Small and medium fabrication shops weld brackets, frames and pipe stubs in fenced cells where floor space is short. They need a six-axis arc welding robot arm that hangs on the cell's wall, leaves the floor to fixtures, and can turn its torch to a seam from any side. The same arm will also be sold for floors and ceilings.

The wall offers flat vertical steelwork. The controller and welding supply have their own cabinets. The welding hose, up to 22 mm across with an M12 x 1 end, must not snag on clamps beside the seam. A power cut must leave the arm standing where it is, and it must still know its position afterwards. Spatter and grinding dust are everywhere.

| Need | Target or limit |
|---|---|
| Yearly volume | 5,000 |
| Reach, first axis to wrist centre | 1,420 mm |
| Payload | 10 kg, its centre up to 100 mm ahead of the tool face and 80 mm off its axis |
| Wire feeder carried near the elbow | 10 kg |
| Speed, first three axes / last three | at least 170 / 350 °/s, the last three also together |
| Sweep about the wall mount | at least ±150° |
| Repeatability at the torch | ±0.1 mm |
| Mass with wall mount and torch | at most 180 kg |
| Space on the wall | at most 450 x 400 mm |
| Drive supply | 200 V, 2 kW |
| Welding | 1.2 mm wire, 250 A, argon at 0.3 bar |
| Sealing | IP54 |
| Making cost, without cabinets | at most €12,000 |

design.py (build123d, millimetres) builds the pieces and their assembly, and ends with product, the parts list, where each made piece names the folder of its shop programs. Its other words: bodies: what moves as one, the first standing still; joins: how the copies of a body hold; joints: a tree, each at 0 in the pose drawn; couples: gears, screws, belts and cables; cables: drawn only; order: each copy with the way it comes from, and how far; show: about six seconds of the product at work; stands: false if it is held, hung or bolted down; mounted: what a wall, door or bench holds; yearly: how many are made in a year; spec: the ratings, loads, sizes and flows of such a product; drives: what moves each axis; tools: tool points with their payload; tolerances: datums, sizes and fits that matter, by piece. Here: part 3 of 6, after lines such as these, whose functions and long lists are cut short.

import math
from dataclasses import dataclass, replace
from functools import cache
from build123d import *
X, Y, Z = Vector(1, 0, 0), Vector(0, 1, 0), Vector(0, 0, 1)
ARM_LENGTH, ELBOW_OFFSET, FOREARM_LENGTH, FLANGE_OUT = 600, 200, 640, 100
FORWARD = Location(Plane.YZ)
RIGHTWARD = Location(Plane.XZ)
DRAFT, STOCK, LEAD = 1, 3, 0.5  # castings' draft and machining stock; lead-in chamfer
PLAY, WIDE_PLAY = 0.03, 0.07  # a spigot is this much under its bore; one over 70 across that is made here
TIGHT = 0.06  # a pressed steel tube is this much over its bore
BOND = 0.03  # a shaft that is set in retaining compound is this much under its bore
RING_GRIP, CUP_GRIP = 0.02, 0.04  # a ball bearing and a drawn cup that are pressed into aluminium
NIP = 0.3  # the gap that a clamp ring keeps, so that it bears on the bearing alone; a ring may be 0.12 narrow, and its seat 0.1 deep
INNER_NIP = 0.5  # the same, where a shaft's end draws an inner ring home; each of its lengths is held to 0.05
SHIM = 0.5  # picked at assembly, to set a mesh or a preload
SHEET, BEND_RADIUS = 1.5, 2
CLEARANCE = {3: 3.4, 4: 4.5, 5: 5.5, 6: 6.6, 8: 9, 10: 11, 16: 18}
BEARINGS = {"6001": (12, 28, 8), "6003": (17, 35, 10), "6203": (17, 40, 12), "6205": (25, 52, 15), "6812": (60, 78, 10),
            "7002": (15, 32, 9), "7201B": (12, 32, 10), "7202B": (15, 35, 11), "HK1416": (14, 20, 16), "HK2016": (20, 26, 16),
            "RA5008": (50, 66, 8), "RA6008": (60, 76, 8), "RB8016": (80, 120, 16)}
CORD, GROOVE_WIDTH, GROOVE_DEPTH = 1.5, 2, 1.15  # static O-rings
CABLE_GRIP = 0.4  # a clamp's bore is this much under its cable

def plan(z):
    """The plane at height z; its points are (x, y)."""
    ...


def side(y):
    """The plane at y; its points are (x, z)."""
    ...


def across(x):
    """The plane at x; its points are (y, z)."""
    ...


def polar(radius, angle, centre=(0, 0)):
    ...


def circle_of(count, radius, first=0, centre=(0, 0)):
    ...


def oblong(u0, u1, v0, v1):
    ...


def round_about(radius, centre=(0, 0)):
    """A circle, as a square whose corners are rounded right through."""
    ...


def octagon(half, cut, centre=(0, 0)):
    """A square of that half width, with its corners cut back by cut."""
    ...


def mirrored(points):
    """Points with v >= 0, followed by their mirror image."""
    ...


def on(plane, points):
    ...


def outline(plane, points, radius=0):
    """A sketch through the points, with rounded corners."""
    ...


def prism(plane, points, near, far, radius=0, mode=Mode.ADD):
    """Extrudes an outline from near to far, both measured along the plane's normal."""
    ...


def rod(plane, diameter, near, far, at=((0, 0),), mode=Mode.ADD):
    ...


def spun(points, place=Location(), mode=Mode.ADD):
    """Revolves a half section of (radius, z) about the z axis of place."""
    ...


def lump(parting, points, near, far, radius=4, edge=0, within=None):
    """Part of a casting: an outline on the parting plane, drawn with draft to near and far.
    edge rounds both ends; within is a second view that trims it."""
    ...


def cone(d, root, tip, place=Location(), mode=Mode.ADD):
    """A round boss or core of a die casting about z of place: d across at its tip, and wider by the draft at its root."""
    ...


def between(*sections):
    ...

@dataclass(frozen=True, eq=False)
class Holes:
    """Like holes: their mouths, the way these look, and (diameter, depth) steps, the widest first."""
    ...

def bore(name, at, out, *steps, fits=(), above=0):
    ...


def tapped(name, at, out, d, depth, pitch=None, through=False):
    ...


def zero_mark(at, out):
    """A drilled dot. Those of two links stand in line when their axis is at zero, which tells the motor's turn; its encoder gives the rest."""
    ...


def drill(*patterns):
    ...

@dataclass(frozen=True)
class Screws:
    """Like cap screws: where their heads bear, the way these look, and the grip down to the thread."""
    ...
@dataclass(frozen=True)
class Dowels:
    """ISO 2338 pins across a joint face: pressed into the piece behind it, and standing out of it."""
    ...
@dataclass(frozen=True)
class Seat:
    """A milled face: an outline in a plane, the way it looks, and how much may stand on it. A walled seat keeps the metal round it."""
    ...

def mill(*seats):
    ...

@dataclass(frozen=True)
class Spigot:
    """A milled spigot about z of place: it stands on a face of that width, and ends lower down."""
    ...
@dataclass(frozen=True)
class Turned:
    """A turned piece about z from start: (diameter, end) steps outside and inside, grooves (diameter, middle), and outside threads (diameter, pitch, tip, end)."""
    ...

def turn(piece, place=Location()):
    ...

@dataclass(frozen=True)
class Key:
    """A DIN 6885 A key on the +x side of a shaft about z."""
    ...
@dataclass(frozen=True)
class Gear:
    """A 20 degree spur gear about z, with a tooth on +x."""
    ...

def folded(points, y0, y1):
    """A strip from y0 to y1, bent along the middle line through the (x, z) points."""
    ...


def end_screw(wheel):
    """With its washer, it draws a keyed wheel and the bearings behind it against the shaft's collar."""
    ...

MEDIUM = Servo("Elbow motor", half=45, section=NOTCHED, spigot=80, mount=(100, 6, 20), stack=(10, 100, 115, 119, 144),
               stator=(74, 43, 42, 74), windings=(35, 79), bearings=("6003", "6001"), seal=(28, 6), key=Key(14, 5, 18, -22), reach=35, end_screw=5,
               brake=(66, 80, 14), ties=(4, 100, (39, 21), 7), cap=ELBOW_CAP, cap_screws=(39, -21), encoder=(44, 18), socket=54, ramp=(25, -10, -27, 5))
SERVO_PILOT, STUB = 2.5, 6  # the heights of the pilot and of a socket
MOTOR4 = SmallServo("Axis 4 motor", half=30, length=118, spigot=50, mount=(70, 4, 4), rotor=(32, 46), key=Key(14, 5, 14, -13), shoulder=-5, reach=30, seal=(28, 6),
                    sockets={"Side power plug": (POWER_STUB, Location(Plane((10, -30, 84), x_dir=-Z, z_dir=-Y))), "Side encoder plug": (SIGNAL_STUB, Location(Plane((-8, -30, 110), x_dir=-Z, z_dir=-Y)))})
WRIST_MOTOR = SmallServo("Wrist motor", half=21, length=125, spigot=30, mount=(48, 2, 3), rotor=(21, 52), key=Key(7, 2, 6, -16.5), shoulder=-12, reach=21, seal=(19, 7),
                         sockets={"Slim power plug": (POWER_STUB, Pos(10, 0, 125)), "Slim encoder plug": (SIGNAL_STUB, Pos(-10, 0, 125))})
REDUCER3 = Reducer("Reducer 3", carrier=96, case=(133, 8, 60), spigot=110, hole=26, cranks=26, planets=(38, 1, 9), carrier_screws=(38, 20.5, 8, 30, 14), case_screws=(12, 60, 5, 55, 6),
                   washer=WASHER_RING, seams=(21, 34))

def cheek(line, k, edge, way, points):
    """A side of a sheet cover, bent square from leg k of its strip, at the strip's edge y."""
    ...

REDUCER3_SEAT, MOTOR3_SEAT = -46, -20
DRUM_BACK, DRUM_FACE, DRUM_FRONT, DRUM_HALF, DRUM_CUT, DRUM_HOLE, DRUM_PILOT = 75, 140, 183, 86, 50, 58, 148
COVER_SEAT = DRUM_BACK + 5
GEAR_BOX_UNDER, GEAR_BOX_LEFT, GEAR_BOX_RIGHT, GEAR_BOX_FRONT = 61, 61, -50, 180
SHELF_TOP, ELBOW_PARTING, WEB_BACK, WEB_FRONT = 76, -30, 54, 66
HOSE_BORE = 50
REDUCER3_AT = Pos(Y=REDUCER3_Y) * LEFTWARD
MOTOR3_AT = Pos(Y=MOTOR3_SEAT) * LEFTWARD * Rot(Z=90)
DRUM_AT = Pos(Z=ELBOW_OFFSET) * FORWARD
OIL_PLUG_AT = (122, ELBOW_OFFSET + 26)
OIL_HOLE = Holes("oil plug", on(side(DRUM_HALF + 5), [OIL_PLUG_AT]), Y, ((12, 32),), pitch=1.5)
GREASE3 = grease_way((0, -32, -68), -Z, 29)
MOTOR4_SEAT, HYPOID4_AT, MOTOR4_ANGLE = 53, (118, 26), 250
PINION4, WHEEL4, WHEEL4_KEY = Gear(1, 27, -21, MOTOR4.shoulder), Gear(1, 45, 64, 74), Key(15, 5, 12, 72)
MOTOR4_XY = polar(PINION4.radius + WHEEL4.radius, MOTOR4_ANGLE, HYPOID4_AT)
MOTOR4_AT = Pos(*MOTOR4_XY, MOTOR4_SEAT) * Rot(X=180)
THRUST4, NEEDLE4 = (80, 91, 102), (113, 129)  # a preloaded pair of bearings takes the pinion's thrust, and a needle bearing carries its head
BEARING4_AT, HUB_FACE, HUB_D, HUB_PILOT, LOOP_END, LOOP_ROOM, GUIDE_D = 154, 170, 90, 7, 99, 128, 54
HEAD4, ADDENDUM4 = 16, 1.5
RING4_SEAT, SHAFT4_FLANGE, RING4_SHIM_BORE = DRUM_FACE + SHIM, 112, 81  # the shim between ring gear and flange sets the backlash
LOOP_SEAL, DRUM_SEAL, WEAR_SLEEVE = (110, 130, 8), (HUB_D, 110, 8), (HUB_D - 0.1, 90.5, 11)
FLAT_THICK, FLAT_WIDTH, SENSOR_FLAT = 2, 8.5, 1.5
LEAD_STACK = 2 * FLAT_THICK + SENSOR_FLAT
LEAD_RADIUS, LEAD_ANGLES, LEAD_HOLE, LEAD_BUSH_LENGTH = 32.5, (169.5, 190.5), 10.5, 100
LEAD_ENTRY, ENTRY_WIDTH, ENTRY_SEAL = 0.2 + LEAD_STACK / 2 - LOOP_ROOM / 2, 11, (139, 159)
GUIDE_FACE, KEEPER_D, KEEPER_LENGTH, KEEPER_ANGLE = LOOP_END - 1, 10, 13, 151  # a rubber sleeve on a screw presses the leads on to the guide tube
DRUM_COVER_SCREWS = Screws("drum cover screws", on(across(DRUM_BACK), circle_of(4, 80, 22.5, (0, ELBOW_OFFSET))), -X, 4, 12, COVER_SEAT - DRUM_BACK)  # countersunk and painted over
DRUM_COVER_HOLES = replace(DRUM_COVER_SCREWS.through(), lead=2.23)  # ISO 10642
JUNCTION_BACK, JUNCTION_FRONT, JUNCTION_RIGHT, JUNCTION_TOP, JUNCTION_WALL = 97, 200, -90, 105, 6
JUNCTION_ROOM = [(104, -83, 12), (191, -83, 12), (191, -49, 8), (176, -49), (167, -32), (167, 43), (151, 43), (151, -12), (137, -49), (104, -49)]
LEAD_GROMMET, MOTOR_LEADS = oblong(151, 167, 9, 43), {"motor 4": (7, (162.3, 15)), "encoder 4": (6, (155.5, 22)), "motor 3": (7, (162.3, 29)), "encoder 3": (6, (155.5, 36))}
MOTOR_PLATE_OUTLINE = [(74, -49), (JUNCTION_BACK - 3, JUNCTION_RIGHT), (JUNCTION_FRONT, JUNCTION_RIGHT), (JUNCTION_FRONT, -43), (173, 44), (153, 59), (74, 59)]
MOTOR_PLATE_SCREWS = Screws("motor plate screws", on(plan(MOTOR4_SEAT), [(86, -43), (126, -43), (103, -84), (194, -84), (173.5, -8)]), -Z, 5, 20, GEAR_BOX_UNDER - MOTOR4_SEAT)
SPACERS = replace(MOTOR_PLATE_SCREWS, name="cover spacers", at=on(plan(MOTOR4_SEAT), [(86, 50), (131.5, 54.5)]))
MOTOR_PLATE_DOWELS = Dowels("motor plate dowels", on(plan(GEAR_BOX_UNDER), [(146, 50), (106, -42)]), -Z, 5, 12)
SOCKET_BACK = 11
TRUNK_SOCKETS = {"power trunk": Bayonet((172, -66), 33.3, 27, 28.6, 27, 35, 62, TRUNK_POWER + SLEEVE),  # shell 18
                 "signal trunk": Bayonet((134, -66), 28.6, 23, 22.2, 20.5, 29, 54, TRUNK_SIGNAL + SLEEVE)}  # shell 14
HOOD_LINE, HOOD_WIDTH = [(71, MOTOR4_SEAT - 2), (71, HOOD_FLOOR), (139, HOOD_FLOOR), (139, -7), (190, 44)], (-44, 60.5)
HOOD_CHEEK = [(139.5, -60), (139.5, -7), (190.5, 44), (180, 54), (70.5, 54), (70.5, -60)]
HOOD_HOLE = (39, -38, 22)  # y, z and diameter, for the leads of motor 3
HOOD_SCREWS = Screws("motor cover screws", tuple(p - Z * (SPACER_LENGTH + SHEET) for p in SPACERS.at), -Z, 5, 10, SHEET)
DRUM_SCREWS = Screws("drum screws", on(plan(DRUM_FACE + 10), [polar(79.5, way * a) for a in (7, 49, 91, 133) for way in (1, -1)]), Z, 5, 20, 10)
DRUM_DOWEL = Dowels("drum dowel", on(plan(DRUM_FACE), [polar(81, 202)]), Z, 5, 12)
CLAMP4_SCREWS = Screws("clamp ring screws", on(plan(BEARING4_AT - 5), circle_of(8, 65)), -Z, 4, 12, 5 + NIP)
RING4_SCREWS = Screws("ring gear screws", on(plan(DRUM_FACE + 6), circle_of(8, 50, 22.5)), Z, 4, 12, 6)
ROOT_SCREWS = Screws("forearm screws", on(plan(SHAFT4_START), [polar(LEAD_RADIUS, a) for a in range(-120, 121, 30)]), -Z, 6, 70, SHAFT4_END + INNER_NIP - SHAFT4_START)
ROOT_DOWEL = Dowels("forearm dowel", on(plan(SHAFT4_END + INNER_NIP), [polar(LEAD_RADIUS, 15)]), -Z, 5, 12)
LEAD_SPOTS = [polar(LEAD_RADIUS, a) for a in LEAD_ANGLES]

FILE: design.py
RETAINER = Turned(THRUST4[0] - 5, ((52, THRUST4[0]),), ((29, THRUST4[0]),), lead=0.3)
RETAINER_SCREWS = Screws("bearing retainer screws", on(plan(THRUST4[0] - 1.9), circle_of(6, 21.5, MOTOR4_ANGLE + 30)), -Z, 3, 12, 1.9 + NIP)
RETAINER_HOLES = (RETAINER_SCREWS.through(3.1),)

ELBOW_SEATS = [Seat("reducer 3 face", side(REDUCER3_SEAT), -Y, round_about(REDUCER3.case / 2 + 1.5), STOCK + 2, True),
               Seat("motor 3 face", side(MOTOR3_SEAT), Y, oblong(-48, 48, -48, 48), STOCK + 1, True, 9),
               Seat("drum face", across(DRUM_FACE), X, oblong(-100, 100, 109, 305), STOCK + 2, True, 11),
               Seat("motor plate face", plan(GEAR_BOX_UNDER), -Z, oblong(70, JUNCTION_FRONT + 12, JUNCTION_RIGHT - 12, 74), STOCK + 2, True, 11)]
ELBOW_HOLES = [*(h.moved(REDUCER3_AT) for h in REDUCER3.seat_holes((MEDIUM.spigot, MOTOR3_SEAT - REDUCER3_SEAT))), MEDIUM.mount.tapped().moved(MOTOR3_AT),
               bore("motor 3 pilot", MOTOR3_AT.position, Y, (MEDIUM.spigot, LEAD + 0.1)),
               *(h.moved(DRUM_AT) for h in (bore("drum pilot", (0, 0, DRUM_FACE), Z, (DRUM_PILOT, 5 + GROOVE_DEPTH), fits=(DRUM_PILOT,)), DRUM_SCREWS.tapped(), DRUM_DOWEL.holes(),
                                            bore("loop seal and loop room", (0, 0, LOOP_END + 8), Z, (LOOP_SEAL[1], 8), (LOOP_ROOM, LOOP_END + 8 - COVER_SEAT), fits=(LOOP_SEAL[1],)))),
               bore("hypoid pinion", (*HYPOID4_AT, GEAR_BOX_UNDER), -Z, *((d, z - GEAR_BOX_UNDER) for d, z in (
                   (54, THRUST4[0] + NIP), (35, THRUST4[2] + SHIM), (28, NEEDLE4[0]), (26 - CUP_GRIP, NEEDLE4[1]), (HEAD4 + 2 * ADDENDUM4 + 2, 145))), fits=(35, 26 - CUP_GRIP)),
               RETAINER_SCREWS.tapped().moved(Pos(*HYPOID4_AT)),
               Holes("motor 4 pinion", (Vector(*MOTOR4_XY, GEAR_BOX_UNDER),), -Z, ((PINION4.tip + 3, THRUST4[0] + NIP - GEAR_BOX_UNDER), (MOTOR4.key.shaft + 4, 24))), MOTOR_PLATE_SCREWS.tapped(), SPACERS.tapped(), MOTOR_PLATE_DOWELS.holes(),
               OIL_HOLE,
               Holes("feeder bracket spot faces", on(plan(SHELF_TOP), oblong(-25, 25, -28, 17)), Z, ((16, 2.5),)), tapped("feeder bracket", on(plan(SHELF_TOP - 2.5), oblong(-25, 25, -28, 17)), Z, 8, 9),
               tapped("feeder pad", on(plan(ELBOW_OFFSET + DRUM_HALF + 6), [(130, -18), (130, 14)]), Z, 6, 9)]
ELBOW_MARK, DRUM_MARK = zero_mark((-REDUCER3.case / 2, -40, 0), -X), zero_mark((0, -64, DRUM_FRONT), Z)
MOTOR_PLATE_THICK = GEAR_BOX_UNDER - MOTOR4_SEAT
MOTOR_PLATE_HOLES = [bore("motor 4 pilot", MOTOR4_AT.position, -Z, (MOTOR4.spigot, SERVO_PILOT + GROOVE_DEPTH), (PINION4.tip + 2, MOTOR_PLATE_THICK), fits=(MOTOR4.spigot,)),
                     MOTOR4.mount.tapped(MOTOR_PLATE_THICK).moved(MOTOR4_AT), Holes("room for the wheel's screw", (Vector(*HYPOID4_AT, GEAR_BOX_UNDER),), Z, ((11, 5),)),
                     MOTOR_PLATE_SCREWS.through(), SPACERS.through(), MOTOR_PLATE_DOWELS.holes(-1, MOTOR_PLATE_THICK),
                     *(h.moved(s.place) for s in TRUNK_SOCKETS.values() for h in (Holes("trunk socket", (Vector(),), Z, ((s.back + 0.5, MOTOR_PLATE_THICK),)), s.screws.tapped(MOTOR_PLATE_THICK)))]
GROMMET_WINDOW = Seat("window for the leads", plan(MOTOR4_SEAT - 0.5), Z, LEAD_GROMMET, MOTOR_PLATE_THICK + 1, True, 5)
DRUM_FRONT_SEATS = [Seat("pilot's end", plan(DRUM_FACE - 5), -Z, round_about(96)), Seat("front face", plan(DRUM_FRONT), Z, round_about(84))]
DRUM_SPIGOT = Spigot("pilot", DRUM_PILOT - WIDE_PLAY, DRUM_FACE, DRUM_FACE - 5)
DRUM_FRONT_HOLES = [bore("bearing seat", (0, 0, DRUM_FACE - 5), -Z, (141, BEARING4_AT + NIP - DRUM_FACE + 5), (120, HUB_FACE - DRUM_FACE + 5), (106, DRUM_FRONT - DRUM_FACE + 5), fits=(120,)),
                    bore("seal seat", (0, 0, DRUM_FRONT), Z, (DRUM_SEAL[1], DRUM_SEAL[2]), fits=(DRUM_SEAL[1],)),
                    DRUM_SCREWS.through(DRUM_FRONT - DRUM_FACE - DRUM_SCREWS.grip), CLAMP4_SCREWS.tapped(), DRUM_DOWEL.room(-1)]


def drum_outline(half):
    """An octagon, with one corner left square for the entry of the leads."""
    points = octagon(half, DRUM_CUT, (0, ELBOW_OFFSET))
    return [*points[:5], (-half, ELBOW_OFFSET - half), points[7]]


@cache
def elbow_casting():
    parting = side(ELBOW_PARTING)

    def part(points, right, left, *sizes, **more):
        return lump(parting, points, ELBOW_PARTING - left, ELBOW_PARTING - right, *sizes, **more)

    top, bottom, under = ELBOW_OFFSET + DRUM_HALF, ELBOW_OFFSET - DRUM_HALF, GEAR_BOX_UNDER - STOCK - 1
    with BuildPart() as barrel:
        prism(Plane.YZ, drum_outline(DRUM_HALF + 0.5), DRUM_BACK - 5, DRUM_FACE + 9, 5)
    with BuildPart() as casing:
        add(part(oblong(DRUM_BACK - 1, DRUM_FACE + STOCK + 1, bottom, top), -95, 95, 3, within=barrel.part))
        add(part(oblong(DRUM_BACK + 7, DRUM_FACE + STOCK + 0.5, top - 10, top + 6), -36, 33, 3, 2))  # pad for the wire feeder
        add(part([(69, GEAR_BOX_UNDER + 9), (75, under), (GEAR_BOX_FRONT, under), (GEAR_BOX_FRONT, 96), (GEAR_BOX_FRONT - 12, 106), (DRUM_FACE - 4, 106), (DRUM_FACE - 4, bottom + 8), (69, bottom + 8)],
                 GEAR_BOX_RIGHT, GEAR_BOX_LEFT, 4, within=outline(Plane.XY, [(50, -60), (190, -60), (190, 32), (150, 70), (50, 70)])))
        add(part(oblong(52, 118, GEAR_BOX_UNDER + 2, 92), ELBOW_PARTING, GEAR_BOX_LEFT + 6, 5, 3))
        add(part(oblong(60, 80, 70, 103), -43, 48, 4, 2))
        add(part(round_about(REDUCER3.case / 2), REDUCER3_SEAT - STOCK, ELBOW_PARTING + 1))
        add(part([(-55, -30), (-30, -55), (30, -55), (58, -28), (58, 64), (-45, 64), (-55, 40)], -40, MOTOR3_SEAT + STOCK, 6))
        add(part([(-48, SHELF_TOP - 17), (WEB_FRONT - 6, SHELF_TOP - 17), (75, SHELF_TOP), (75, SHELF_TOP + 19), (59, SHELF_TOP + 19), (40, SHELF_TOP, 14), (-48, SHELF_TOP)], REDUCER3_SEAT + 1, 30, 4, 2))
        # A haunch in the reducer's plane, and a wall between motor 3 and the motor cover, carry the gear box; both run into it with a cove.
        cove = [(WEB_FRONT, GEAR_BOX_UNDER + 1, 8), (84, GEAR_BOX_UNDER + 1), (84, 86)]
        add(part([(20, -50), (WEB_FRONT, -20), *cove, (20, 70)], REDUCER3_SEAT + 0.5, MOTOR3_SEAT + STOCK - 0.5, 3))
        add(part([(WEB_BACK, 6), *((x - 0.3, z + 0.6, *r) for x, z, *r in [(WEB_FRONT, 6), *cove]), (WEB_BACK, 86)], ELBOW_PARTING, 56, 3, 2))
        add(part(oblong(42, 76, GEAR_BOX_UNDER + 3, 82), GEAR_BOX_RIGHT - 7, ELBOW_PARTING, 7, 3))  # rib on the right
        add(part(round_about(6, (90, 71)), ELBOW_PARTING, GEAR_BOX_LEFT + 10, edge=1))  # boss on the pad
        add(part([(JUNCTION_BACK, under + 0.5), (JUNCTION_FRONT, under + 0.5), (JUNCTION_FRONT, JUNCTION_TOP - 13), (JUNCTION_FRONT - 20, JUNCTION_TOP), (DRUM_FACE - 4.5, JUNCTION_TOP),
                  (DRUM_FACE - 4.5, bottom + 6), (JUNCTION_BACK, bottom + 6)], JUNCTION_RIGHT, ELBOW_PARTING, 4, 3))
        add(part(oblong(-8, 8, GREASE3.at[0].Z, -50), -41, -24, 2))  # boss of the grease nipple
        add(part(round_about(15, OIL_PLUG_AT), ELBOW_PARTING, DRUM_HALF + 5, edge=1))
        add(part(oblong(92, 132, ELBOW_OFFSET - 30, ELBOW_OFFSET + 8), ELBOW_PARTING, DRUM_HALF + 3, 4, 2))
    return casing.part


@cache
def elbow_rooms():
    # The inside of the drum with the dry room under it, and the oil room of the gear box
    with BuildPart() as gears:
        prism(Plane.XY, oblong(83, 130, -35, -5), 30, 96, 8)
        spun([(0, 30), (24, 30), (24, THRUST4[0] - STOCK), (12, THRUST4[0] - STOCK), (10, NEEDLE4[1] - 6), (0, NEEDLE4[1] - 6)], Pos(*HYPOID4_AT))
    with BuildPart() as room:
        spun([(0, DRUM_BACK), (LOOP_ROOM / 2 - STOCK, DRUM_BACK), (LOOP_ROOM / 2 - STOCK, LOOP_END + 8), (69, LOOP_END + 8), (69, DRUM_FACE + 60), (0, DRUM_FACE + 60)], DRUM_AT)
        prism(Plane.YZ, oblong(-110, 110, ELBOW_OFFSET - DRUM_HALF - 2, ELBOW_OFFSET + 110), DRUM_BACK - 30, COVER_SEAT)  # a face without draft for the cover
        prism(Plane.YZ, oblong(LEAD_ENTRY - ENTRY_WIDTH / 2, LEAD_ENTRY + ENTRY_WIDTH / 2, ENTRY_SEAL[0] - 9, ELBOW_OFFSET), DRUM_BACK, GUIDE_FACE)
        prism(Plane.YZ, oblong(-79, -53, 120, ENTRY_SEAL[0] - 3), DRUM_BACK, 122, 3)
        prism(Plane.XY, oblong(104.5, 126, -79.5, -52.5), 90, ENTRY_SEAL[0] - 4, 6)
        roof = JUNCTION_TOP - JUNCTION_WALL
        prism(Plane.XY, JUNCTION_ROOM, 30, roof, 5)
        prism(Plane.XZ, [(JUNCTION_FRONT - 22, roof), (JUNCTION_FRONT - 2, roof - 13), (JUNCTION_FRONT - 2, roof)], 0, -JUNCTION_RIGHT, mode=Mode.SUBTRACT)
        prism(Plane.YZ, oblong(LEAD_ENTRY, -40, ELBOW_OFFSET - 36, ELBOW_OFFSET - 1), DRUM_BACK, GUIDE_FACE)
        prism(Plane.XY, oblong(DRUM_FACE + 6, DRUM_FACE + 70, -80, 80), JUNCTION_TOP, ELBOW_OFFSET - 70, mode=Mode.SUBTRACT)
    return room.part, *gears.part.solids()


@cache
def make_elbow_casing():
    with BuildPart() as casing:
        add(elbow_casting())
        add(elbow_rooms(), mode=Mode.SUBTRACT)
        mill(*ELBOW_SEATS)
        drill(*ELBOW_HOLES, DRUM_COVER_SCREWS.tapped(), GREASE3, ELBOW_MARK)
    return casing.part


@cache
def make_drum_cover():
    with BuildPart() as cover:
        prism(Plane.YZ, drum_outline(DRUM_HALF), DRUM_BACK, COVER_SEAT, 5)
        rod(Plane.YZ, DRUM_HOLE, DRUM_BACK, COVER_SEAT, [(0, ELBOW_OFFSET)], Mode.SUBTRACT)
        drill(DRUM_COVER_HOLES)
    return cover.part


@cache
def make_entry_seal():
    """A rubber channel round the flat leads; the drum's slot squeezes it on to them."""
    half = ENTRY_WIDTH / 2 + 0.5
    with BuildPart() as seal:
        prism(Plane.XY, oblong(COVER_SEAT, GUIDE_FACE, LEAD_ENTRY - half, LEAD_ENTRY + half), *ENTRY_SEAL)
        prism(Plane.XY, oblong(COVER_SEAT, COVER_SEAT + 2 * FLAT_WIDTH, LEAD_ENTRY - LEAD_STACK / 2, LEAD_ENTRY + LEAD_STACK / 2), *ENTRY_SEAL, mode=Mode.SUBTRACT)
    return seal.part


@cache
def drum_front_casting():
    rows = ((DRUM_FACE - 5 - STOCK, DRUM_HALF - 0.3), (DRUM_FACE + 3, DRUM_HALF), (DRUM_FRONT + STOCK, 73))
    with BuildPart() as front:
        loft([outline(plan(z), octagon(half, half * DRUM_CUT / DRUM_HALF), 5) for z, half in rows], ruled=True)
        for d, tip in ((133, BEARING4_AT - STOCK), (112, HUB_FACE - STOCK), (99, DRUM_FRONT - STOCK)):  # cored from behind; the web that is left feeds the rim, and is cut out
            cone(d, rows[0][0], tip, mode=Mode.SUBTRACT)
    return front.part


@cache
def make_drum_front():
    with BuildPart() as front:
        add(drum_front_casting())
        mill(*DRUM_FRONT_SEATS)
        DRUM_SPIGOT.cut()
        drill(*DRUM_FRONT_HOLES, DRUM_MARK)
    return front.part


@cache
def make_motor_plate():
    with BuildPart() as plate:
        prism(Plane.XY, MOTOR_PLATE_OUTLINE, MOTOR4_SEAT, GEAR_BOX_UNDER, 5)
        mill(GROMMET_WINDOW)
        drill(*MOTOR_PLATE_HOLES)
    return plate.part


@cache
def make_keyed(piece, key, *holes):
    with BuildPart() as shaft:
        turn(piece)
        mill(key.slot())
        drill(*holes)
    return shaft.part


@cache
def make_trunk_socket(s):
    with BuildPart() as socket:
        turn(Turned(-SOCKET_BACK, ((s.back, 0), (s.shell, 13))))
        prism(Plane.XY, oblong(*[-s.flange / 2, s.flange / 2] * 2), 0, s.screws.grip, 3)
        drill(s.screws.through())
    return socket.part


@cache
def make_trunk_plug(s):
    """With its coupling ring, and a back shell that clamps the cable and its sleeve."""
    with BuildPart() as plug:
        turn(Turned(5.5, ((s.ring, 24), (s.back, s.length - 22), (s.back, s.length - 14, s.cable + 8), (s.cable + 8, s.length)), ((s.shell, 13), (0, s.length))))
    return plug.part


@cache
def make_lead_grommet():
    with BuildPart() as grommet:
        prism(Plane.XY, LEAD_GROMMET, MOTOR4_SEAT, GEAR_BOX_UNDER, GROMMET_WINDOW.corner)
        for d, spot in MOTOR_LEADS.values():
            rod(Plane.XY, d - CABLE_GRIP, MOTOR4_SEAT, GEAR_BOX_UNDER, [spot], Mode.SUBTRACT)
    return grommet.part


@cache
def make_ring4_shim():
    with BuildPart() as shim:
        spun(oblong(RING4_SHIM_BORE / 2, SHAFT4_FLANGE / 2, DRUM_FACE, RING4_SEAT))
        drill(RING4_SCREWS.through())
    return shim.part


@cache
def make_motor_cover():
    with BuildPart() as cover:
        folded(HOOD_LINE, *HOOD_WIDTH)
        cheek(HOOD_LINE, 1, HOOD_WIDTH[1], 1, HOOD_CHEEK)
        rod(Plane.YZ, HOOD_HOLE[2], HOOD_LINE[0][0] - SHEET, HOOD_LINE[0][0] + SHEET, [HOOD_HOLE[:2]], Mode.SUBTRACT)
        drill(HOOD_SCREWS.through())
    return cover.part


# ---------------------------------------------------------------- forearm

ROOT_FACE, ROOT_WALL, COLLAR_END, GUARD_END, BEAM_END, BULKHEAD = 186, 14, 230, 420, 502, 18
BEAM_HALF, BEAM_INNER, BEAM_OUTER, BEAM_WALL, LUG_OUTER = 50, -29, -100, 5.5, -111
GUARD_ROWS = ((COLLAR_END - 5, 14, 47, 17), (GUARD_END + 2, 19, 33, 35))  # x, y where the top ends, y of the flank, its half height
PARTITION, BAY_OUTER = (240, 248), -91.5  # a liner takes the hose through the root to this wall, and so shuts the motors' bay
HOSE_LINER = (HOSE_BORE, HOSE_BORE + 2, PARTITION[1] - HUB_FACE - HUB_PILOT)
HATCH, HATCH_SEAT, HATCH_THICK = oblong(282, 480, -39, 39), -97.5, 2.5  # on the outer face
HATCH_SCREWS = Screws("forearm cover screws", on(side(HATCH_SEAT - HATCH_THICK), [(x, z) for x in (291, 381, 471) for z in (-33, 33)]), -Y, 4, 10, HATCH_THICK)
# The collision sensor's lead ends in a socket in the wall between hose way and bay, behind the hatch
WALL_THREAD, WALL_STUB, WALL_COLLAR = 8, 6, 3
WALL_SOCKET_AT = Location(Plane((310, BEAM_INNER - BEAM_WALL, 20), x_dir=-X, z_dir=-Y))

# For the wrist's parts, x is counted from axis 5.
AT_CENTRE = Pos(X=FOREARM_LENGTH)
PLATE_BACK, CASE_BACK, CASE_FLANGE, CASE_LUG = BEAM_END - FOREARM_LENGTH, -116, 8, 23
WRIST_SCREWS = [Screws("wrist screws", on(across(CASE_BACK + thick), mirrored(spots)), X, 5, length, CASE_BACK + thick - PLATE_BACK)
                for thick, length, spots in ((CASE_FLANGE, 40, [(-35.5, 40), (-35.5, 0)]), (CASE_LUG, 55, [(-105, 27)]))]
WRIST_DOWELS = Dowels("wrist dowels", on(across((PLATE_BACK + CASE_BACK) / 2), [(-35.5, 20), (-104.5, 4)]), X, 5, 36)


def wrist_dowel_holes(x, out, depth):
    return Holes(WRIST_DOWELS.name, tuple(Vector(x, p.Y, p.Z) for p in WRIST_DOWELS.at), out, ((WRIST_DOWELS.d, depth),), (WRIST_DOWELS.d,), lead=0.3)


FOREARM_SEATS = [Seat("hub face", across(HUB_FACE), -X, round_about(52)), Seat("wrist face", across(BEAM_END), X, oblong(-115, -25, -54, 54)),
                 Seat("cover seat", side(HATCH_SEAT), -Y, oblong(281.5, 480.5, -39.5, 39.5), 4, True, 10)]
FOREARM_HUB = Spigot("hub", HUB_D, ROOT_FACE - 1, HUB_FACE, FORWARD)
FOREARM_HOLES = [*(h.moved(FORWARD) for h in (bore("pilot and hose bore", (0, 0, HUB_FACE), -Z, (80, HUB_PILOT), (HOSE_LINER[1] + 0.2, PARTITION[1] - HUB_FACE), fits=(80,)), ROOT_SCREWS.tapped(), ROOT_DOWEL.room(),
                                              Holes("leads", on(plan(HUB_FACE + HUB_PILOT), LEAD_SPOTS), -Z, ((LEAD_HOLE, 28),)))),
                 *(screws.tapped().moved(AT_CENTRE) for screws in WRIST_SCREWS), wrist_dowel_holes(BEAM_END, X, 8), HATCH_SCREWS.tapped(8),
                 tapped("sensor socket", [Z * 0], Z, WALL_THREAD, BEAM_WALL, 1, True).moved(WALL_SOCKET_AT)]
FOREARM_MARK = zero_mark((ROOT_FACE + 6, 0, -BEAM_HALF), -Z)


def guard_section(x, top, flank, flat, wall=0):
    crown = 1.3 * flat * math.tan(math.radians(DRAFT))
    return outline(across(x), mirrored([(flank - wall + crown, 0), (flank - wall, flat - wall / 2, 9), (top - wall / 2, BEAM_HALF - wall, 9), (BEAM_INNER if wall else BEAM_INNER - 6, BEAM_HALF - wall, wall)]))


@cache
def forearm_casting():
    def part(points, half, *sizes, **more):
        return lump(Plane.XY, points, -half, half, *sizes, **more)

    root, end = ROOT_FACE - 0.5, BEAM_END + STOCK + 0.5
    with BuildPart() as hub:
        rod(Plane.YZ, HUB_D + 2 * STOCK, HUB_FACE - 9, ROOT_FACE + 5)
    with BuildPart() as forearm:
        add(part([(root, -85), (270, BEAM_OUTER), (end, BEAM_OUTER), (end, BEAM_INNER + 0.5), (root, BEAM_INNER + 0.5)], BEAM_HALF, 3,
                 within=outline(Plane.YZ, mirrored([(0, 60), (-83, 60), (-113, 30)]))))
        add(part(oblong(ROOT_FACE + 10, GUARD_END, -60, 80), 60, within=between(*(guard_section(*row) for row in GUARD_ROWS))))
        add(part(oblong(root, COLLAR_END, -60, 80), 60, within=between(*(guard_section(x, 18, 52, 20) for x in (ROOT_FACE - 5, COLLAR_END + 5)))))
        add(part(oblong(BEAM_END - BULKHEAD, end - 0.3, LUG_OUTER, -90), 36, 3, 2))  # lug for the wrist's screws
        add(part(oblong(HUB_FACE - STOCK - 0.5, ROOT_FACE + 9, -60, 60), 60, within=hub.part))
    return forearm.part

@cache
def forearm_room():
    inner, half, start, end = BEAM_INNER - BEAM_WALL, BEAM_HALF - BEAM_WALL, ROOT_FACE + ROOT_WALL, BEAM_END - BULKHEAD
    with BuildPart() as room:
        prism(Plane.XY, [(start, -78), (272, BAY_OUTER), (end, BAY_OUTER), (end, inner), (start, inner)], -half, half, 4)
        prism(Plane.YZ, oblong(BAY_OUTER + 0.8, -41.2, -half + 0.2, half - 0.2), end - 6, BEAM_END + 35, 3)
        prism(Plane.XZ, oblong(298, 464, -28, 28), 80, 130, 10)
        prism(Plane.XZ, oblong(start + 0.5, PARTITION[0] - 1, -26, 26), 20, 45, 6)
        loft([guard_section(x, *row[1:], BEAM_WALL) for x, row in ((start + 1, GUARD_ROWS[0]), (COLLAR_END, GUARD_ROWS[0]), (GUARD_END + 2, GUARD_ROWS[1]))], ruled=True)
        prism(Plane.YZ, oblong(BEAM_INNER - 1, 60, -60, 60), *PARTITION, mode=Mode.SUBTRACT)
        rod(Plane.YZ, HOSE_BORE - 2 * STOCK, HUB_FACE - 35, PARTITION[1] + 5)
    return room.part


@cache
def make_forearm():
    with BuildPart() as forearm:
        add(forearm_casting())
        add(forearm_room(), mode=Mode.SUBTRACT)
        mill(*FOREARM_SEATS)
        FOREARM_HUB.cut()
        drill(*FOREARM_HOLES, FOREARM_MARK)
    return forearm.part


@cache
def make_wall_socket():
    with BuildPart() as socket:
        turn(Turned(-BEAM_WALL, ((WALL_THREAD, 1), (WALL_STUB, WALL_COLLAR + STUB)), lead=0.3))
        prism(Plane.XY, circle_of(6, 11 / math.sqrt(3)), 0, WALL_COLLAR)
    return socket.part


@cache
def make_forearm_cover():
    with BuildPart() as cover:
        prism(Plane.XZ, HATCH, -HATCH_SEAT, HATCH_THICK - HATCH_SEAT, 10)
        drill(HATCH_SCREWS.through())
    return cover.part


# ---------------------------------------------------------------- wrist
# Along axis 5, sizes are counted to the right of the hose's centre line.
# Each motor turns a hypoid pinion through a spur pair. One ring gear is fast to the wrist's hub; the other turns the cross shaft
# inside that hub

CASE_INNER, CASE_OUTER, WRIST_RADIUS, GEAR_ROOM, SCREW_RING = 54, 100, 50, 81, 45.3
CHEEK_FACE, CHEEK_BACK, MITRE_FLOOR, COLLAR_BACK, BLOCK_BACK, BLOCK_FACE, NOSE_END = 27, 46, 30.3, 26, 44, 58, 88
CHEEK_FACETS = [(-22, WRIST_RADIUS), (-49.5, 23), (-52, 0, 60)]
CASE_PARTING, BEARING5_AT, HUB_END, BEARING6_AT, MOTOR_HEIGHT = 85, 60, 70.8, 66, 22
WRIST_PINION, WRIST_WHEEL = Gear(0.8, 20, -WRIST_MOTOR.reach, WRIST_MOTOR.shoulder), Gear(0.8, 30, CASE_BACK - 9, CASE_BACK - 1)
WRIST_WHEEL_KEY, WRIST_WHEEL_SCREW = Key(12, 3, 6, CASE_BACK - 4), end_screw(WRIST_WHEEL)
# The two pinions lie in planes 3 apart, so that each passes the tooth tips of the other's ring by 0.7.
PLANE5, PLANE6, WRIST_HEAD, WRIST_ADDENDUM = 84, 87, 11.6, 1.1
HYPOID_SPOTS, MOTOR_TURNS = ((-PLANE5, MOTOR_HEIGHT), (-PLANE6, -16)), (0, 90)  # axes 5 and 6
RING5_FACE, RING6_FACE, RING6_BACK = PLANE5 - WRIST_HEAD / 2 - 0.1, PLANE6 + WRIST_HEAD / 2 + 0.1, 99
MESH_ANGLES = [math.degrees(math.asin((way * MOTOR_HEIGHT - z) / (WRIST_PINION.radius + WRIST_WHEEL.radius))) for way, (_, z) in zip((1, -1), HYPOID_SPOTS)]
MOTOR_SPOTS = [polar(WRIST_PINION.radius + WRIST_WHEEL.radius, a, spot) for a, spot in zip(MESH_ANGLES, HYPOID_SPOTS)]
WRIST_MOTORS_AT = [Location(Plane((PLATE_BACK, *spot), x_dir=Y, z_dir=-X)) * Rot(Z=turn_) for spot, turn_ in zip(MOTOR_SPOTS, MOTOR_TURNS)]
WRIST_THRUST, WRIST_NEEDLE = [CASE_BACK + SHIM + k * BEARINGS["7201B"][2] for k in range(3)], (-58, -42)  # as on axis 4, with a shim on each side of the pair
WRIST_WHEEL_HUB = (18, WRIST_THRUST[0])
CROSS_BEARINGS = (47, HUB_END - 9)  # back to back; a shim before the first sets the mitre mesh, and one on the shaft's end, picked last, the preload
CASE_SEAL, NOSE_SEAL, RING_SEAL_AT, CLAMP6_D = (55, 63, 5), (63, 72, 5), 41.5, 86
MITRE_TEETH, MITRE_MODULE, MITRE_FACE, MITRE_BACKLASH, MITRE_WEB = 38, 2, 6.5, 0.03, (35.5, 41)
MITRE_SCREWS = Screws("mitre wheel screws", on(plan(MITRE_WEB[0]), circle_of(6, 15)), -Z, 4, 10, MITRE_WEB[1] - MITRE_WEB[0])
MITRE_DOWEL = Dowels("mitre wheel dowel", on(plan(MITRE_WEB[1]), [polar(15, 30)]), -Z, 4, 8)
CROSS_FLANGE, RING6_KEY = 4.5, Key(15, 5, 20, 83)

PLATE_OUTLINE5 = mirrored([(BEAM_INNER, BEAM_HALF), (-93, BEAM_HALF), (LUG_OUTER, 32)])
HUB_SCREWS = Screws("hub screws", on(plan(CHEEK_BACK + 2.5), [polar(SCREW_RING - 0.5, a) for a in range(54, 307, 42)]), Z, 4, 10, 2.5)
HUB_DOWEL = Dowels("hub dowel", on(plan(CHEEK_BACK), [polar(SCREW_RING, 117)]), Z, 4, 10)
RING5_SPOTS = circle_of(8, 20.5, 240)
RING5_WEB = 76.5  # the face of its web lies under the teeth's roots
RING5_SCREWS = Screws("ring gear screws", on(plan(HUB_END + 4.5), RING5_SPOTS[1:]), Z, 4, 12, 4.5)
RING5_DOWEL = Dowels("ring gear dowel", on(plan(HUB_END), RING5_SPOTS[:1]), Z, 4, 8)
CLAMP5_SCREWS = Screws("clamp ring screws", on(plan(BEARING5_AT + 9.7), circle_of(6, 36.5, 30)), Z, 3, 12, 1.7 + NIP)
CAP5_SCREWS = Screws("gear cover screws", on(plan(CASE_OUTER + 3), circle_of(6, SCREW_RING)), Z, 4, 10, 3)
RING6_SCREW = Screws("ring gear screw", (Z * RING6_BACK,), Z, 5, 12, 4 + SHIM)
NOSE_SCREWS = Screws("nose screws", on(plan(BLOCK_FACE + 5), circle_of(4, 47.5, 45)), Z, 4, 12, 5)
# A lock nut draws the keyed mitre ring, its shim and the inner ring against the flange's shoulder.
NUT6_THREAD, NUT6_START, NUT6_END, MITRE_END, MITRE_KEY = 56, RING_SEAL_AT + 4, RING_SEAL_AT + 9.5, BEARING6_AT - SHIM, Key(58, 4, 10, 59.5)
TOOL_SCREWS = Screws("adapter screws", on(plan(FLANGE_OUT + 7), circle_of(8, 28)), Z, 4, 16, 7)  # the flange's face: bore 50, pilot 63 h7, eight M4 and a 4 H7 pin hole on a circle of 56
TOOL_DOWEL = Dowels("tool dowel", on(plan(FLANGE_OUT), [polar(28, 67.5)]), Z, 4, 8)
SIGHT_GLASS, FLUSH_PLUG = (16, 7.5), (10, 8)  # thread and its length
SIGHT_HOLE = tapped("sight glass", on(plan(CASE_OUTER + 10), [polar(22, 110)]), Z, SIGHT_GLASS[0], 10, 1.5, True)
OIL_PORTS = tapped("oil plugs", on(plan(CASE_OUTER + 10), [polar(28, a) for a in (55, 185, 295, 350)]), Z, FLUSH_PLUG[0], 10, 1, True)  # to fill and drain on a floor, a wall or a ceiling


def wrist_hypoid(head, tip):
    seat = WRIST_WHEEL_KEY.shaft
    return Turned(WRIST_WHEEL.near + 0.5, ((seat - BOND, WRIST_THRUST[0]), (seat, WRIST_THRUST[2]), (18, WRIST_NEEDLE[0] - 3), (14 - PLAY, head), (WRIST_HEAD, tip - 7), (WRIST_HEAD, tip, 10)), lead=0.3)


HYPOID5, HYPOID6 = wrist_hypoid(-37, -19), wrist_hypoid(-27, -13)
# Each ring gear lies on a shim against its bearing's inner ring, which sets the backlash; the pinions' shims set the bearing pattern.
RING5 = Turned(BEARING5_AT + 8 + SHIM, ((54.5, BEARING5_AT + 9), (59, BEARING5_AT + 9.8), (59, BEARING5_AT + 13.3, 64.5), (78, RING5_FACE)),
               ((50.01, HUB_END + INNER_NIP), (30, RING5_WEB), (54, RING5_FACE, 58)), lead=0.3)
RING6 = Turned(HUB_END + SHIM, ((22, HUB_END + 1.5), (26, RING6_FACE), (56, RING6_BACK)), ((RING6_KEY.shaft, RING6_BACK - 4), (CLEARANCE[5], RING6_BACK)), lead=0.3)
WRIST_HUB = Turned(CHEEK_BACK - 4, ((GEAR_ROOM - WIDE_PLAY, CHEEK_BACK), (99, CASE_INNER - 1), (CASE_SEAL[0], BEARING5_AT), (50, HUB_END)),
                   ((42, CROSS_BEARINGS[0] - 0.5), (32, CROSS_BEARINGS[0] + 9), (27, CROSS_BEARINGS[1]), (32, HUB_END)), ((GEAR_ROOM - WIDE_PLAY, CHEEK_BACK - 2),), 0.4)
WRIST_HUB_HOLES = (HUB_SCREWS.through(CASE_INNER - 1 - CHEEK_BACK - 2.5), RING5_SCREWS.tapped(), RING5_DOWEL.holes(), HUB_DOWEL.room(-1, 7))
RING5_HOLES = (RING5_SCREWS.through(RING5_WEB - HUB_END - RING5_SCREWS.grip), replace(RING5_DOWEL.room(-1, RING5_WEB - HUB_END), lead=0))
CLAMP5 = Turned(BEARING5_AT + 8, ((GEAR_ROOM - 0.4, BEARING5_AT + 12.8),), ((61.5, BEARING5_AT + 9.5), (61.5, BEARING5_AT + 12.8, 65.3)), lead=0.3)
CLAMP5_HOLES = (CLAMP5_SCREWS.through(3.1),)
CROSS_SHAFT = Turned(MITRE_WEB[0] + 0.5, ((16 - 0.02, MITRE_WEB[1]), (40, MITRE_WEB[1] + CROSS_FLANGE), (20, CROSS_BEARINGS[0] - SHIM), (RING6_KEY.shaft, HUB_END),
                                          (RING6_KEY.shaft - BOND, RING6_BACK - RING6_SCREW.grip)), lead=0.3)
CROSS_SHAFT_HOLES = (RING6_SCREW.tapped(), MITRE_SCREWS.tapped(CROSS_FLANGE), MITRE_DOWEL.holes(1, CROSS_FLANGE))
GEAR_COVER = Turned(CASE_OUTER - 4, ((GEAR_ROOM - WIDE_PLAY, CASE_OUTER), (99.4, CASE_OUTER + 3), (99.4, CASE_OUTER + 10, 80)), ((72, CASE_OUTER), (14, CASE_OUTER + 5), (0, CASE_OUTER + 10)),
                    ((GEAR_ROOM - WIDE_PLAY, CASE_OUTER - 2),), 0.4)
GEAR_COVER_HOLES = (CAP5_SCREWS.through(7), SIGHT_HOLE, OIL_PORTS)
CLAMP6 = Turned(BLOCK_FACE - 4, ((CLAMP6_D - WIDE_PLAY, BLOCK_FACE - 0.1), (76 - WIDE_PLAY, BEARING6_AT)), ((70, BEARING6_AT),),
                ((CLAMP6_D - WIDE_PLAY, BLOCK_FACE - 2), (76 - WIDE_PLAY, BLOCK_FACE + 4)), 0.4)
NOSE = Turned(BLOCK_FACE + NIP, ((108, BLOCK_FACE + 5), (85, NOSE_END), (73, NOSE_END + 3)), ((76, BEARING6_AT + 8), (NOSE_SEAL[1], NOSE_END - 1), (64.5, NOSE_END + 3)))
NOSE_OUTLINE = [(*p, 22) for p in oblong(-44, 44, -44, 44)]
# A lip seal in the mitre ring runs on this hardened sleeve, which stands in the housing, and keeps the oil from the hose bore.
SEAL_SLEEVE = Turned(COLLAR_BACK + 0.5, ((CASE_SEAL[0] + TIGHT, MITRE_FLOOR), (59, MITRE_FLOOR + 1.2), (CASE_SEAL[0], RING_SEAL_AT - 0.5), (CASE_SEAL[0], RING_SEAL_AT + 3, CASE_SEAL[0] - 3.6)),
                     ((HOSE_BORE, RING_SEAL_AT + 3),), lead=0.3)
TOOL_FLANGE = Turned(NUT6_START, ((NUT6_THREAD, NUT6_END + 1.5), (MITRE_KEY.shaft - BOND, BEARING6_AT + INNER_NIP), (60, BEARING6_AT + 8), (NOSE_SEAL[0], FLANGE_OUT)), ((HOSE_BORE, FLANGE_OUT),),
                     ((NUT6_THREAD, NUT6_END + 0.5),), 0.3, ((NUT6_THREAD, 1, NUT6_START, NUT6_END - 0.2),))
NUT6 = Turned(NUT6_START, ((61.5, NUT6_END),), ((NUT6_THREAD, NUT6_END),), lead=0.3, threads=((NUT6_THREAD, 1, NUT6_START, NUT6_END),))
NUT6_SLOTS = [Seat("slots for the spanner", plan(NUT6_START + 1.5), -Z, oblong(-u, u, -v, v), 2, True, 1.9) for u, v in ((36, 2), (2, 36))]
TOOL_FLANGE_HOLES = (TOOL_SCREWS.tapped(), TOOL_DOWEL.holes())

CASE_MARK, HOUSING_MARK = (zero_mark((0, -y, -WRIST_RADIUS), -Z) for y in (CASE_INNER + 4, CHEEK_FACE + 5))
NOSE_MARK, FLANGE_MARK = (zero_mark((r, 0, z), X).moved(Rot(Z=202.5)) for r, z in ((42.5, NOSE_END - 4), (NOSE_SEAL[0] / 2, NOSE_END + 5.5)))

WRIST_PLATE_HOLES = [*(h for at in WRIST_MOTORS_AT for h in (bore("motor pilot", at.position, -X, (WRIST_MOTOR.spigot, SERVO_PILOT + GROOVE_DEPTH), (WRIST_PINION.tip + 0.9, CASE_BACK - PLATE_BACK), fits=(WRIST_MOTOR.spigot,)),
                                                             WRIST_MOTOR.mount.tapped().moved(at))),
                     Holes("wheel rooms", on(across(CASE_BACK), HYPOID_SPOTS), X, ((WRIST_WHEEL.tip + 1.4, 12), (10, 17))),
                     *(screws.from_behind(CASE_BACK - PLATE_BACK) for screws in WRIST_SCREWS), wrist_dowel_holes(CASE_BACK, X, CASE_BACK - PLATE_BACK)]
CASE_SEATS = [Seat("rear face", across(CASE_BACK), -X, oblong(-115, -25, -54, 54)),
              *(Seat(name, side(-y), out, oblong(CASE_BACK + flange, 64, -62, 62), height, True, 10)
                for name, y, out, flange, height in (("inner face", CASE_INNER, Y, CASE_FLANGE, 26), ("outer face", CASE_OUTER, -Y, CASE_LUG, 13)))]
CASE_HOLES = [*(bore("hypoid pinion", (CASE_BACK, *spot), -X, *((d, x - CASE_BACK) for d, x in (
                  (32, WRIST_THRUST[2] + SHIM), (22, WRIST_NEEDLE[0]), (20 - CUP_GRIP, WRIST_NEEDLE[1]), (math.ceil(WRIST_HEAD + 2 * WRIST_ADDENDUM) + 2, -24))), fits=(32, 20 - CUP_GRIP)) for spot in HYPOID_SPOTS),
              *(screws.from_behind(screws.grip + PLATE_BACK - CASE_BACK).moved(Pos(X=CASE_BACK - PLATE_BACK)) for screws in WRIST_SCREWS), wrist_dowel_holes(CASE_BACK, -X, CASE_FLANGE),
              *(h.moved(RIGHTWARD) for h in (bore("gear room and bearing seat", Z * CASE_OUTER, Z, (GEAR_ROOM, CASE_OUTER - BEARING5_AT - 8 + NIP), (66, CASE_OUTER - BEARING5_AT), (61.5, CASE_OUTER - CASE_INNER), fits=(GEAR_ROOM, 66)),
                                             bore("seal seat", Z * CASE_INNER, -Z, (CASE_SEAL[1], CASE_SEAL[2]), fits=(CASE_SEAL[1],)), CAP5_SCREWS.tapped(),
                                             tapped(CLAMP5_SCREWS.name, [Vector(p.X, p.Y, CASE_INNER) for p in CLAMP5_SCREWS.at], -Z, 3, BEARING5_AT + 8 - NIP - CASE_INNER, through=True)))]
HOUSING_SEATS = [Seat("hub face", side(-CHEEK_BACK), -Y, oblong(-54, 66, -54, 54)), Seat("nose face", across(BLOCK_FACE), X, oblong(-54, 50, -54, 54), STOCK + 2)]
HOUSING_HOLES = [*(h.moved(RIGHTWARD) for h in (bore("mitre wheel room", Z * CHEEK_BACK, Z, (GEAR_ROOM, CHEEK_BACK - MITRE_FLOOR), fits=(GEAR_ROOM,)), HUB_SCREWS.tapped(), HUB_DOWEL.holes())),
                 *(h.moved(FORWARD) for h in (bore("mitre ring room", Z * BLOCK_FACE, Z, (CLAMP6_D, 4), (GEAR_ROOM, BLOCK_FACE - MITRE_FLOOR), (CASE_SEAL[0], BLOCK_FACE - COLLAR_BACK + 2),
                                                   fits=(CLAMP6_D, CASE_SEAL[0])), NOSE_SCREWS.tapped()))]


@cache
def make_wrist_plate():
    with BuildPart() as plate:
        prism(Plane.YZ, PLATE_OUTLINE5, PLATE_BACK, CASE_BACK, 2)
        drill(*WRIST_PLATE_HOLES)
    return plate.part


@cache
def gear_case_casting():
    parting, back, flange = side(-CASE_PARTING), CASE_BACK - STOCK - 0.5, CASE_BACK + CASE_FLANGE + 2.5
    with BuildPart() as case:
        add(lump(parting, mirrored([(WRIST_RADIUS, WRIST_RADIUS, WRIST_RADIUS), (back, WRIST_RADIUS)]), CASE_INNER - STOCK - CASE_PARTING, CASE_OUTER + STOCK - CASE_PARTING, 3))
        for way in (1, -1):  # facets along the neck
            ConvexPolyhedron([(x, y, way * z) for x, y, z in ((back - 1, -48, 15), (back - 1, -82, 55), (back - 1, -48, 55), (-72, -48, 15), (-72, -82, 55), (-14, -48, 55))], mode=Mode.SUBTRACT)
        facets = [face for face in case.faces() if 0.3 < abs(face.normal_at().Z) < 0.9 and face.normal_at().Y > 0.3]
        fillet({e for face in facets for e in face.edges() if e.length > 20 and abs(e.center().Z) < WRIST_RADIUS - 5 and e.center().X > back + 5}, 20)
        add(lump(parting, oblong(back + 0.3, flange, 0.3 - WRIST_RADIUS, WRIST_RADIUS - 0.3), -CASE_PARTING - BEAM_INNER, 0, 3))
        add(lump(parting, oblong(back + 0.3, CASE_BACK + CASE_LUG + 2.5, -36, 36), 0, -CASE_PARTING - LUG_OUTER, 3, 2))
        for d, tip in ((GEAR_ROOM - 9, BEARING5_AT + 8 + STOCK), (54, CASE_INNER + STOCK)):
            cone(d, CASE_OUTER + STOCK, tip, RIGHTWARD, Mode.SUBTRACT)
    return case.part


@cache
def make_gear_case():
    with BuildPart() as case:
        add(gear_case_casting())
        mill(*CASE_SEATS)
        drill(*CASE_HOLES, CASE_MARK)
    return case.part


@cache
def wrist_housing_casting():
    parting, front = side(2 - CHEEK_BACK), BLOCK_FACE + STOCK + 1

    def part(points, left, *sizes, right=0, **more):
        return lump(parting, points, 2 - CHEEK_BACK - left, right, *sizes, **more)

    with BuildPart() as housing:
        add(part(mirrored([(front, WRIST_RADIUS), *CHEEK_FACETS]), -CHEEK_FACE, 3, 2, right=2 + STOCK))
        add(part(oblong(BLOCK_BACK, front - 0.3, -49, 49), 50, 3, within=outline(Plane.YZ, mirrored([(46, 50, 28), (-60, 50)]))))
        add(part(oblong(COLLAR_BACK - 1, BLOCK_BACK + 5, -46, 46), 50, 3, within=outline(Plane.YZ, mirrored([(44.5, 45.5, 44), (-60, 47)]))))
        add(part(oblong(COLLAR_BACK, BLOCK_BACK + 8, -21, 21), 45.7, 3, 1.5))  # flat on the collar
        for z in (-34, 34):  # ribs
            add(part(oblong(-30, BLOCK_BACK, z - 6, z + 6), 0, 2, within=outline(Plane.XY, [(-27, -50), (-27, -CHEEK_FACE - 1), (14, -17), (40, -8), (40, -50)])))
        cone(GEAR_ROOM - 7, CHEEK_BACK + STOCK, MITRE_FLOOR + STOCK, RIGHTWARD, Mode.SUBTRACT)
    return housing.part


@cache
def make_wrist_housing():
    with BuildPart() as housing:
        add(wrist_housing_casting())
        mill(*HOUSING_SEATS)
        drill(*HOUSING_HOLES, HOUSING_MARK)
    return housing.part


def mitre_flank(rise):
    """(height above the pitch cone, half thickness) on the involute of the back cone."""
    pitch, pressure = MITRE_TEETH * MITRE_MODULE / math.sqrt(2), math.radians(20)
    rolled = math.acos(pitch * math.cos(pressure) / (pitch + rise))
    half = (math.pi * MITRE_MODULE - MITRE_BACKLASH) / (4 * pitch) + math.tan(pressure) - pressure - math.tan(rolled) + rolled
    return (pitch + rise) * math.cos(half) - pitch, (pitch + rise) * math.sin(half)


def mitre_teeth(inner, back):
    """The toothed cone of a mitre gear whose apex is the origin, with a tooth on +x; inner and back close its section."""
    heel, slant = MITRE_TEETH * MITRE_MODULE / 2, math.sqrt(0.5)
    toe = 1 - MITRE_FACE * slant / heel
    flank = [(heel + rise * slant, half, heel - rise * slant) for rise, half in map(mitre_flank, (-2.7, -1, 0, 1, 2))]  # four flats for the involute
    root = (heel - 2.5 * slant, heel + 2.5 * slant)
    spun([(root[0] * toe, root[1] * toe), root, *back, *inner])
    with BuildPart(mode=Mode.PRIVATE) as tooth:
        ConvexPolyhedron([(r * f, way * half * f, z * f) for r, half, z in flank for way in (1, -1) for f in (toe + 0.004, 0.996)])
    with PolarLocations(0, MITRE_TEETH):
        add(tooth.part)


@cache
def make_mitre_wheel():
    with BuildPart() as wheel:
        near, far = MITRE_WEB
        mitre_teeth([(8.5, far), (8, far - 0.5), (8, near), (30, near)], [(35, far)])
        drill(MITRE_SCREWS.through(), MITRE_DOWEL.slip(far - near))
    return wheel.part


@cache
def make_mitre_ring():
    with BuildPart() as ring:
        seat, hub, room = CASE_SEAL[1] / 2, MITRE_KEY.shaft / 2, NUT6.outside[0][0] / 2 + 0.25
        mitre_teeth([(hub + 0.4, MITRE_END), (hub, MITRE_END - 0.4), (hub, NUT6_END), (room, NUT6_END), (room, RING_SEAL_AT), (seat, RING_SEAL_AT), (seat, 35.5)],
                    [(35.5, 40.5), (35.5, 44), (34, 45.5), (34, MITRE_END - 2), (32.4, MITRE_END - 1), (32.4, MITRE_END)])
        MITRE_KEY.broach(NUT6_END, MITRE_END)
    return ring.part


@cache
def make_tool_flange():
    with BuildPart() as flange:
        turn(TOOL_FLANGE)
        mill(MITRE_KEY.slot())
        drill(*TOOL_FLANGE_HOLES, FLANGE_MARK)
    return flange.part


@cache
def make_lock_nut():
    with BuildPart() as nut:
        turn(NUT6)
        mill(*NUT6_SLOTS)
    return nut.part


@cache
def make_ring6():
    with BuildPart() as ring:
        turn(RING6)
        RING6_KEY.broach(HUB_END, RING6_BACK - 5)
    return ring.part


@cache
def make_nose():
    with BuildPart() as nose:
        turn(NOSE)
        prism(Plane.XY, NOSE_OUTLINE, BLOCK_FACE, FLANGE_OUT, mode=Mode.INTERSECT)
        drill(NOSE_SCREWS.through(), NOSE_MARK)
    return nose.part


# ---------------------------------------------------------------- torch
# z runs along axis 6 from axis 5. Current, gas and wire come to the rear thread of the neck's socket; hose package and feeder belong to the welding supply
# Only socket, neck, diffuser and tip are live. The bush and the knob's ceramic point keep holder, sensor and mount dead, sleeve and jacket cover the neck,
# and a mica tube carries the nozzle's seat. The neck plugs in, one way only

MOUNT_START, SENSOR_START, SENSOR_END, BRACKET_END, HOLDER_END, HOLDER_D = 114, 126, 154, 192, 246, 33
BRACKET_HALF, BRACKET_CUT, BRACKET_FOOT, BRACKET_RIB, BRACKET_LUG, SHANK_D, SENSOR_PILOT = 23, 10, 6, 10, 34, 26, 32
SLIT, CROSS_SLIT = 2, SENSOR_END + BRACKET_FOOT + 5  # the clamp's two saw cuts; the second frees its jaws from the foot
SOCKET_START, SOCKET_END, SOCKET_D, BUSH_D, NECK_START = 160, 243, 19, 23, 210
NECK_D, NECK_WALL, NECK_KNEE, NECK_RADIUS, NECK_ANGLE, NECK_END, SLEEVE_D = 15, 3, 280, 50, 30, 82, 18
KNEE = Pos(Z=NECK_KNEE) * Rot(X=NECK_ANGLE)  # beyond the bend, z is counted from its corner
NECK_LEG = NECK_RADIUS * math.tan(math.radians(NECK_ANGLE / 2))
HOSE_THREAD, NECK_THREAD, NOZZLE_THREAD, SEAT_START, SEAT_END, NOZZLE_END = 12, 10, 15, 52, 110, 143  # the threads have a pitch of 1
TIP_END, TIP_LENGTH, TIP_THREAD, WIRE_D, STICK_OUT = NOZZLE_END - 1, 28, 8, 1.2, 15  # a contact tip M6 x 28, set back in the nozzle
TIP_SEAT = TIP_END - TIP_LENGTH + TIP_THREAD
NECK_KEY = Key(NECK_D, 3, 12, SOCKET_END - 7)
MOUNT_SCREWS = Screws("torch mount screws", on(plan(MOUNT_START + 8), circle_of(4, 28, 22.5)), Z, 4, 16, 8)
SENSOR_SCREWS = Screws("sensor screws", on(plan(SENSOR_START - 7), circle_of(4, 19, 22.5)), -Z, 4, 12, 7)
BRACKET_SCREWS = Screws("torch bracket screws", on(plan(SENSOR_END + BRACKET_FOOT), circle_of(4, 20.5, 45)), Z, 4, 12, BRACKET_FOOT)
JAW_SCREWS = Screws("clamp screws", on(across(BRACKET_RIB - 2), [(26, z) for z in (174, 185)]), X, 4, 16, BRACKET_RIB - 2 + SLIT / 2)
MOUNT_DOWEL = Dowels("mount dowel", on(plan(MOUNT_START), [polar(28, 247.5)]), -Z, 4, 8)
SENSOR_DOWEL = Dowels("sensor dowel", on(plan(SENSOR_START), [polar(19, 157.5)]), Z, 4, 8)
BRACKET_DOWEL = Dowels("bracket dowel", on(plan(SENSOR_END), [(0, -19.5)]), -Z, 4, 8)
HOLDER_DOWEL = Dowels("holder dowel", on(plan(BRACKET_END), [(0, -18)]), -Z, 4, 8)
SENSOR_HOLES = (SENSOR_SCREWS.tapped(7), BRACKET_SCREWS.tapped(7.5))
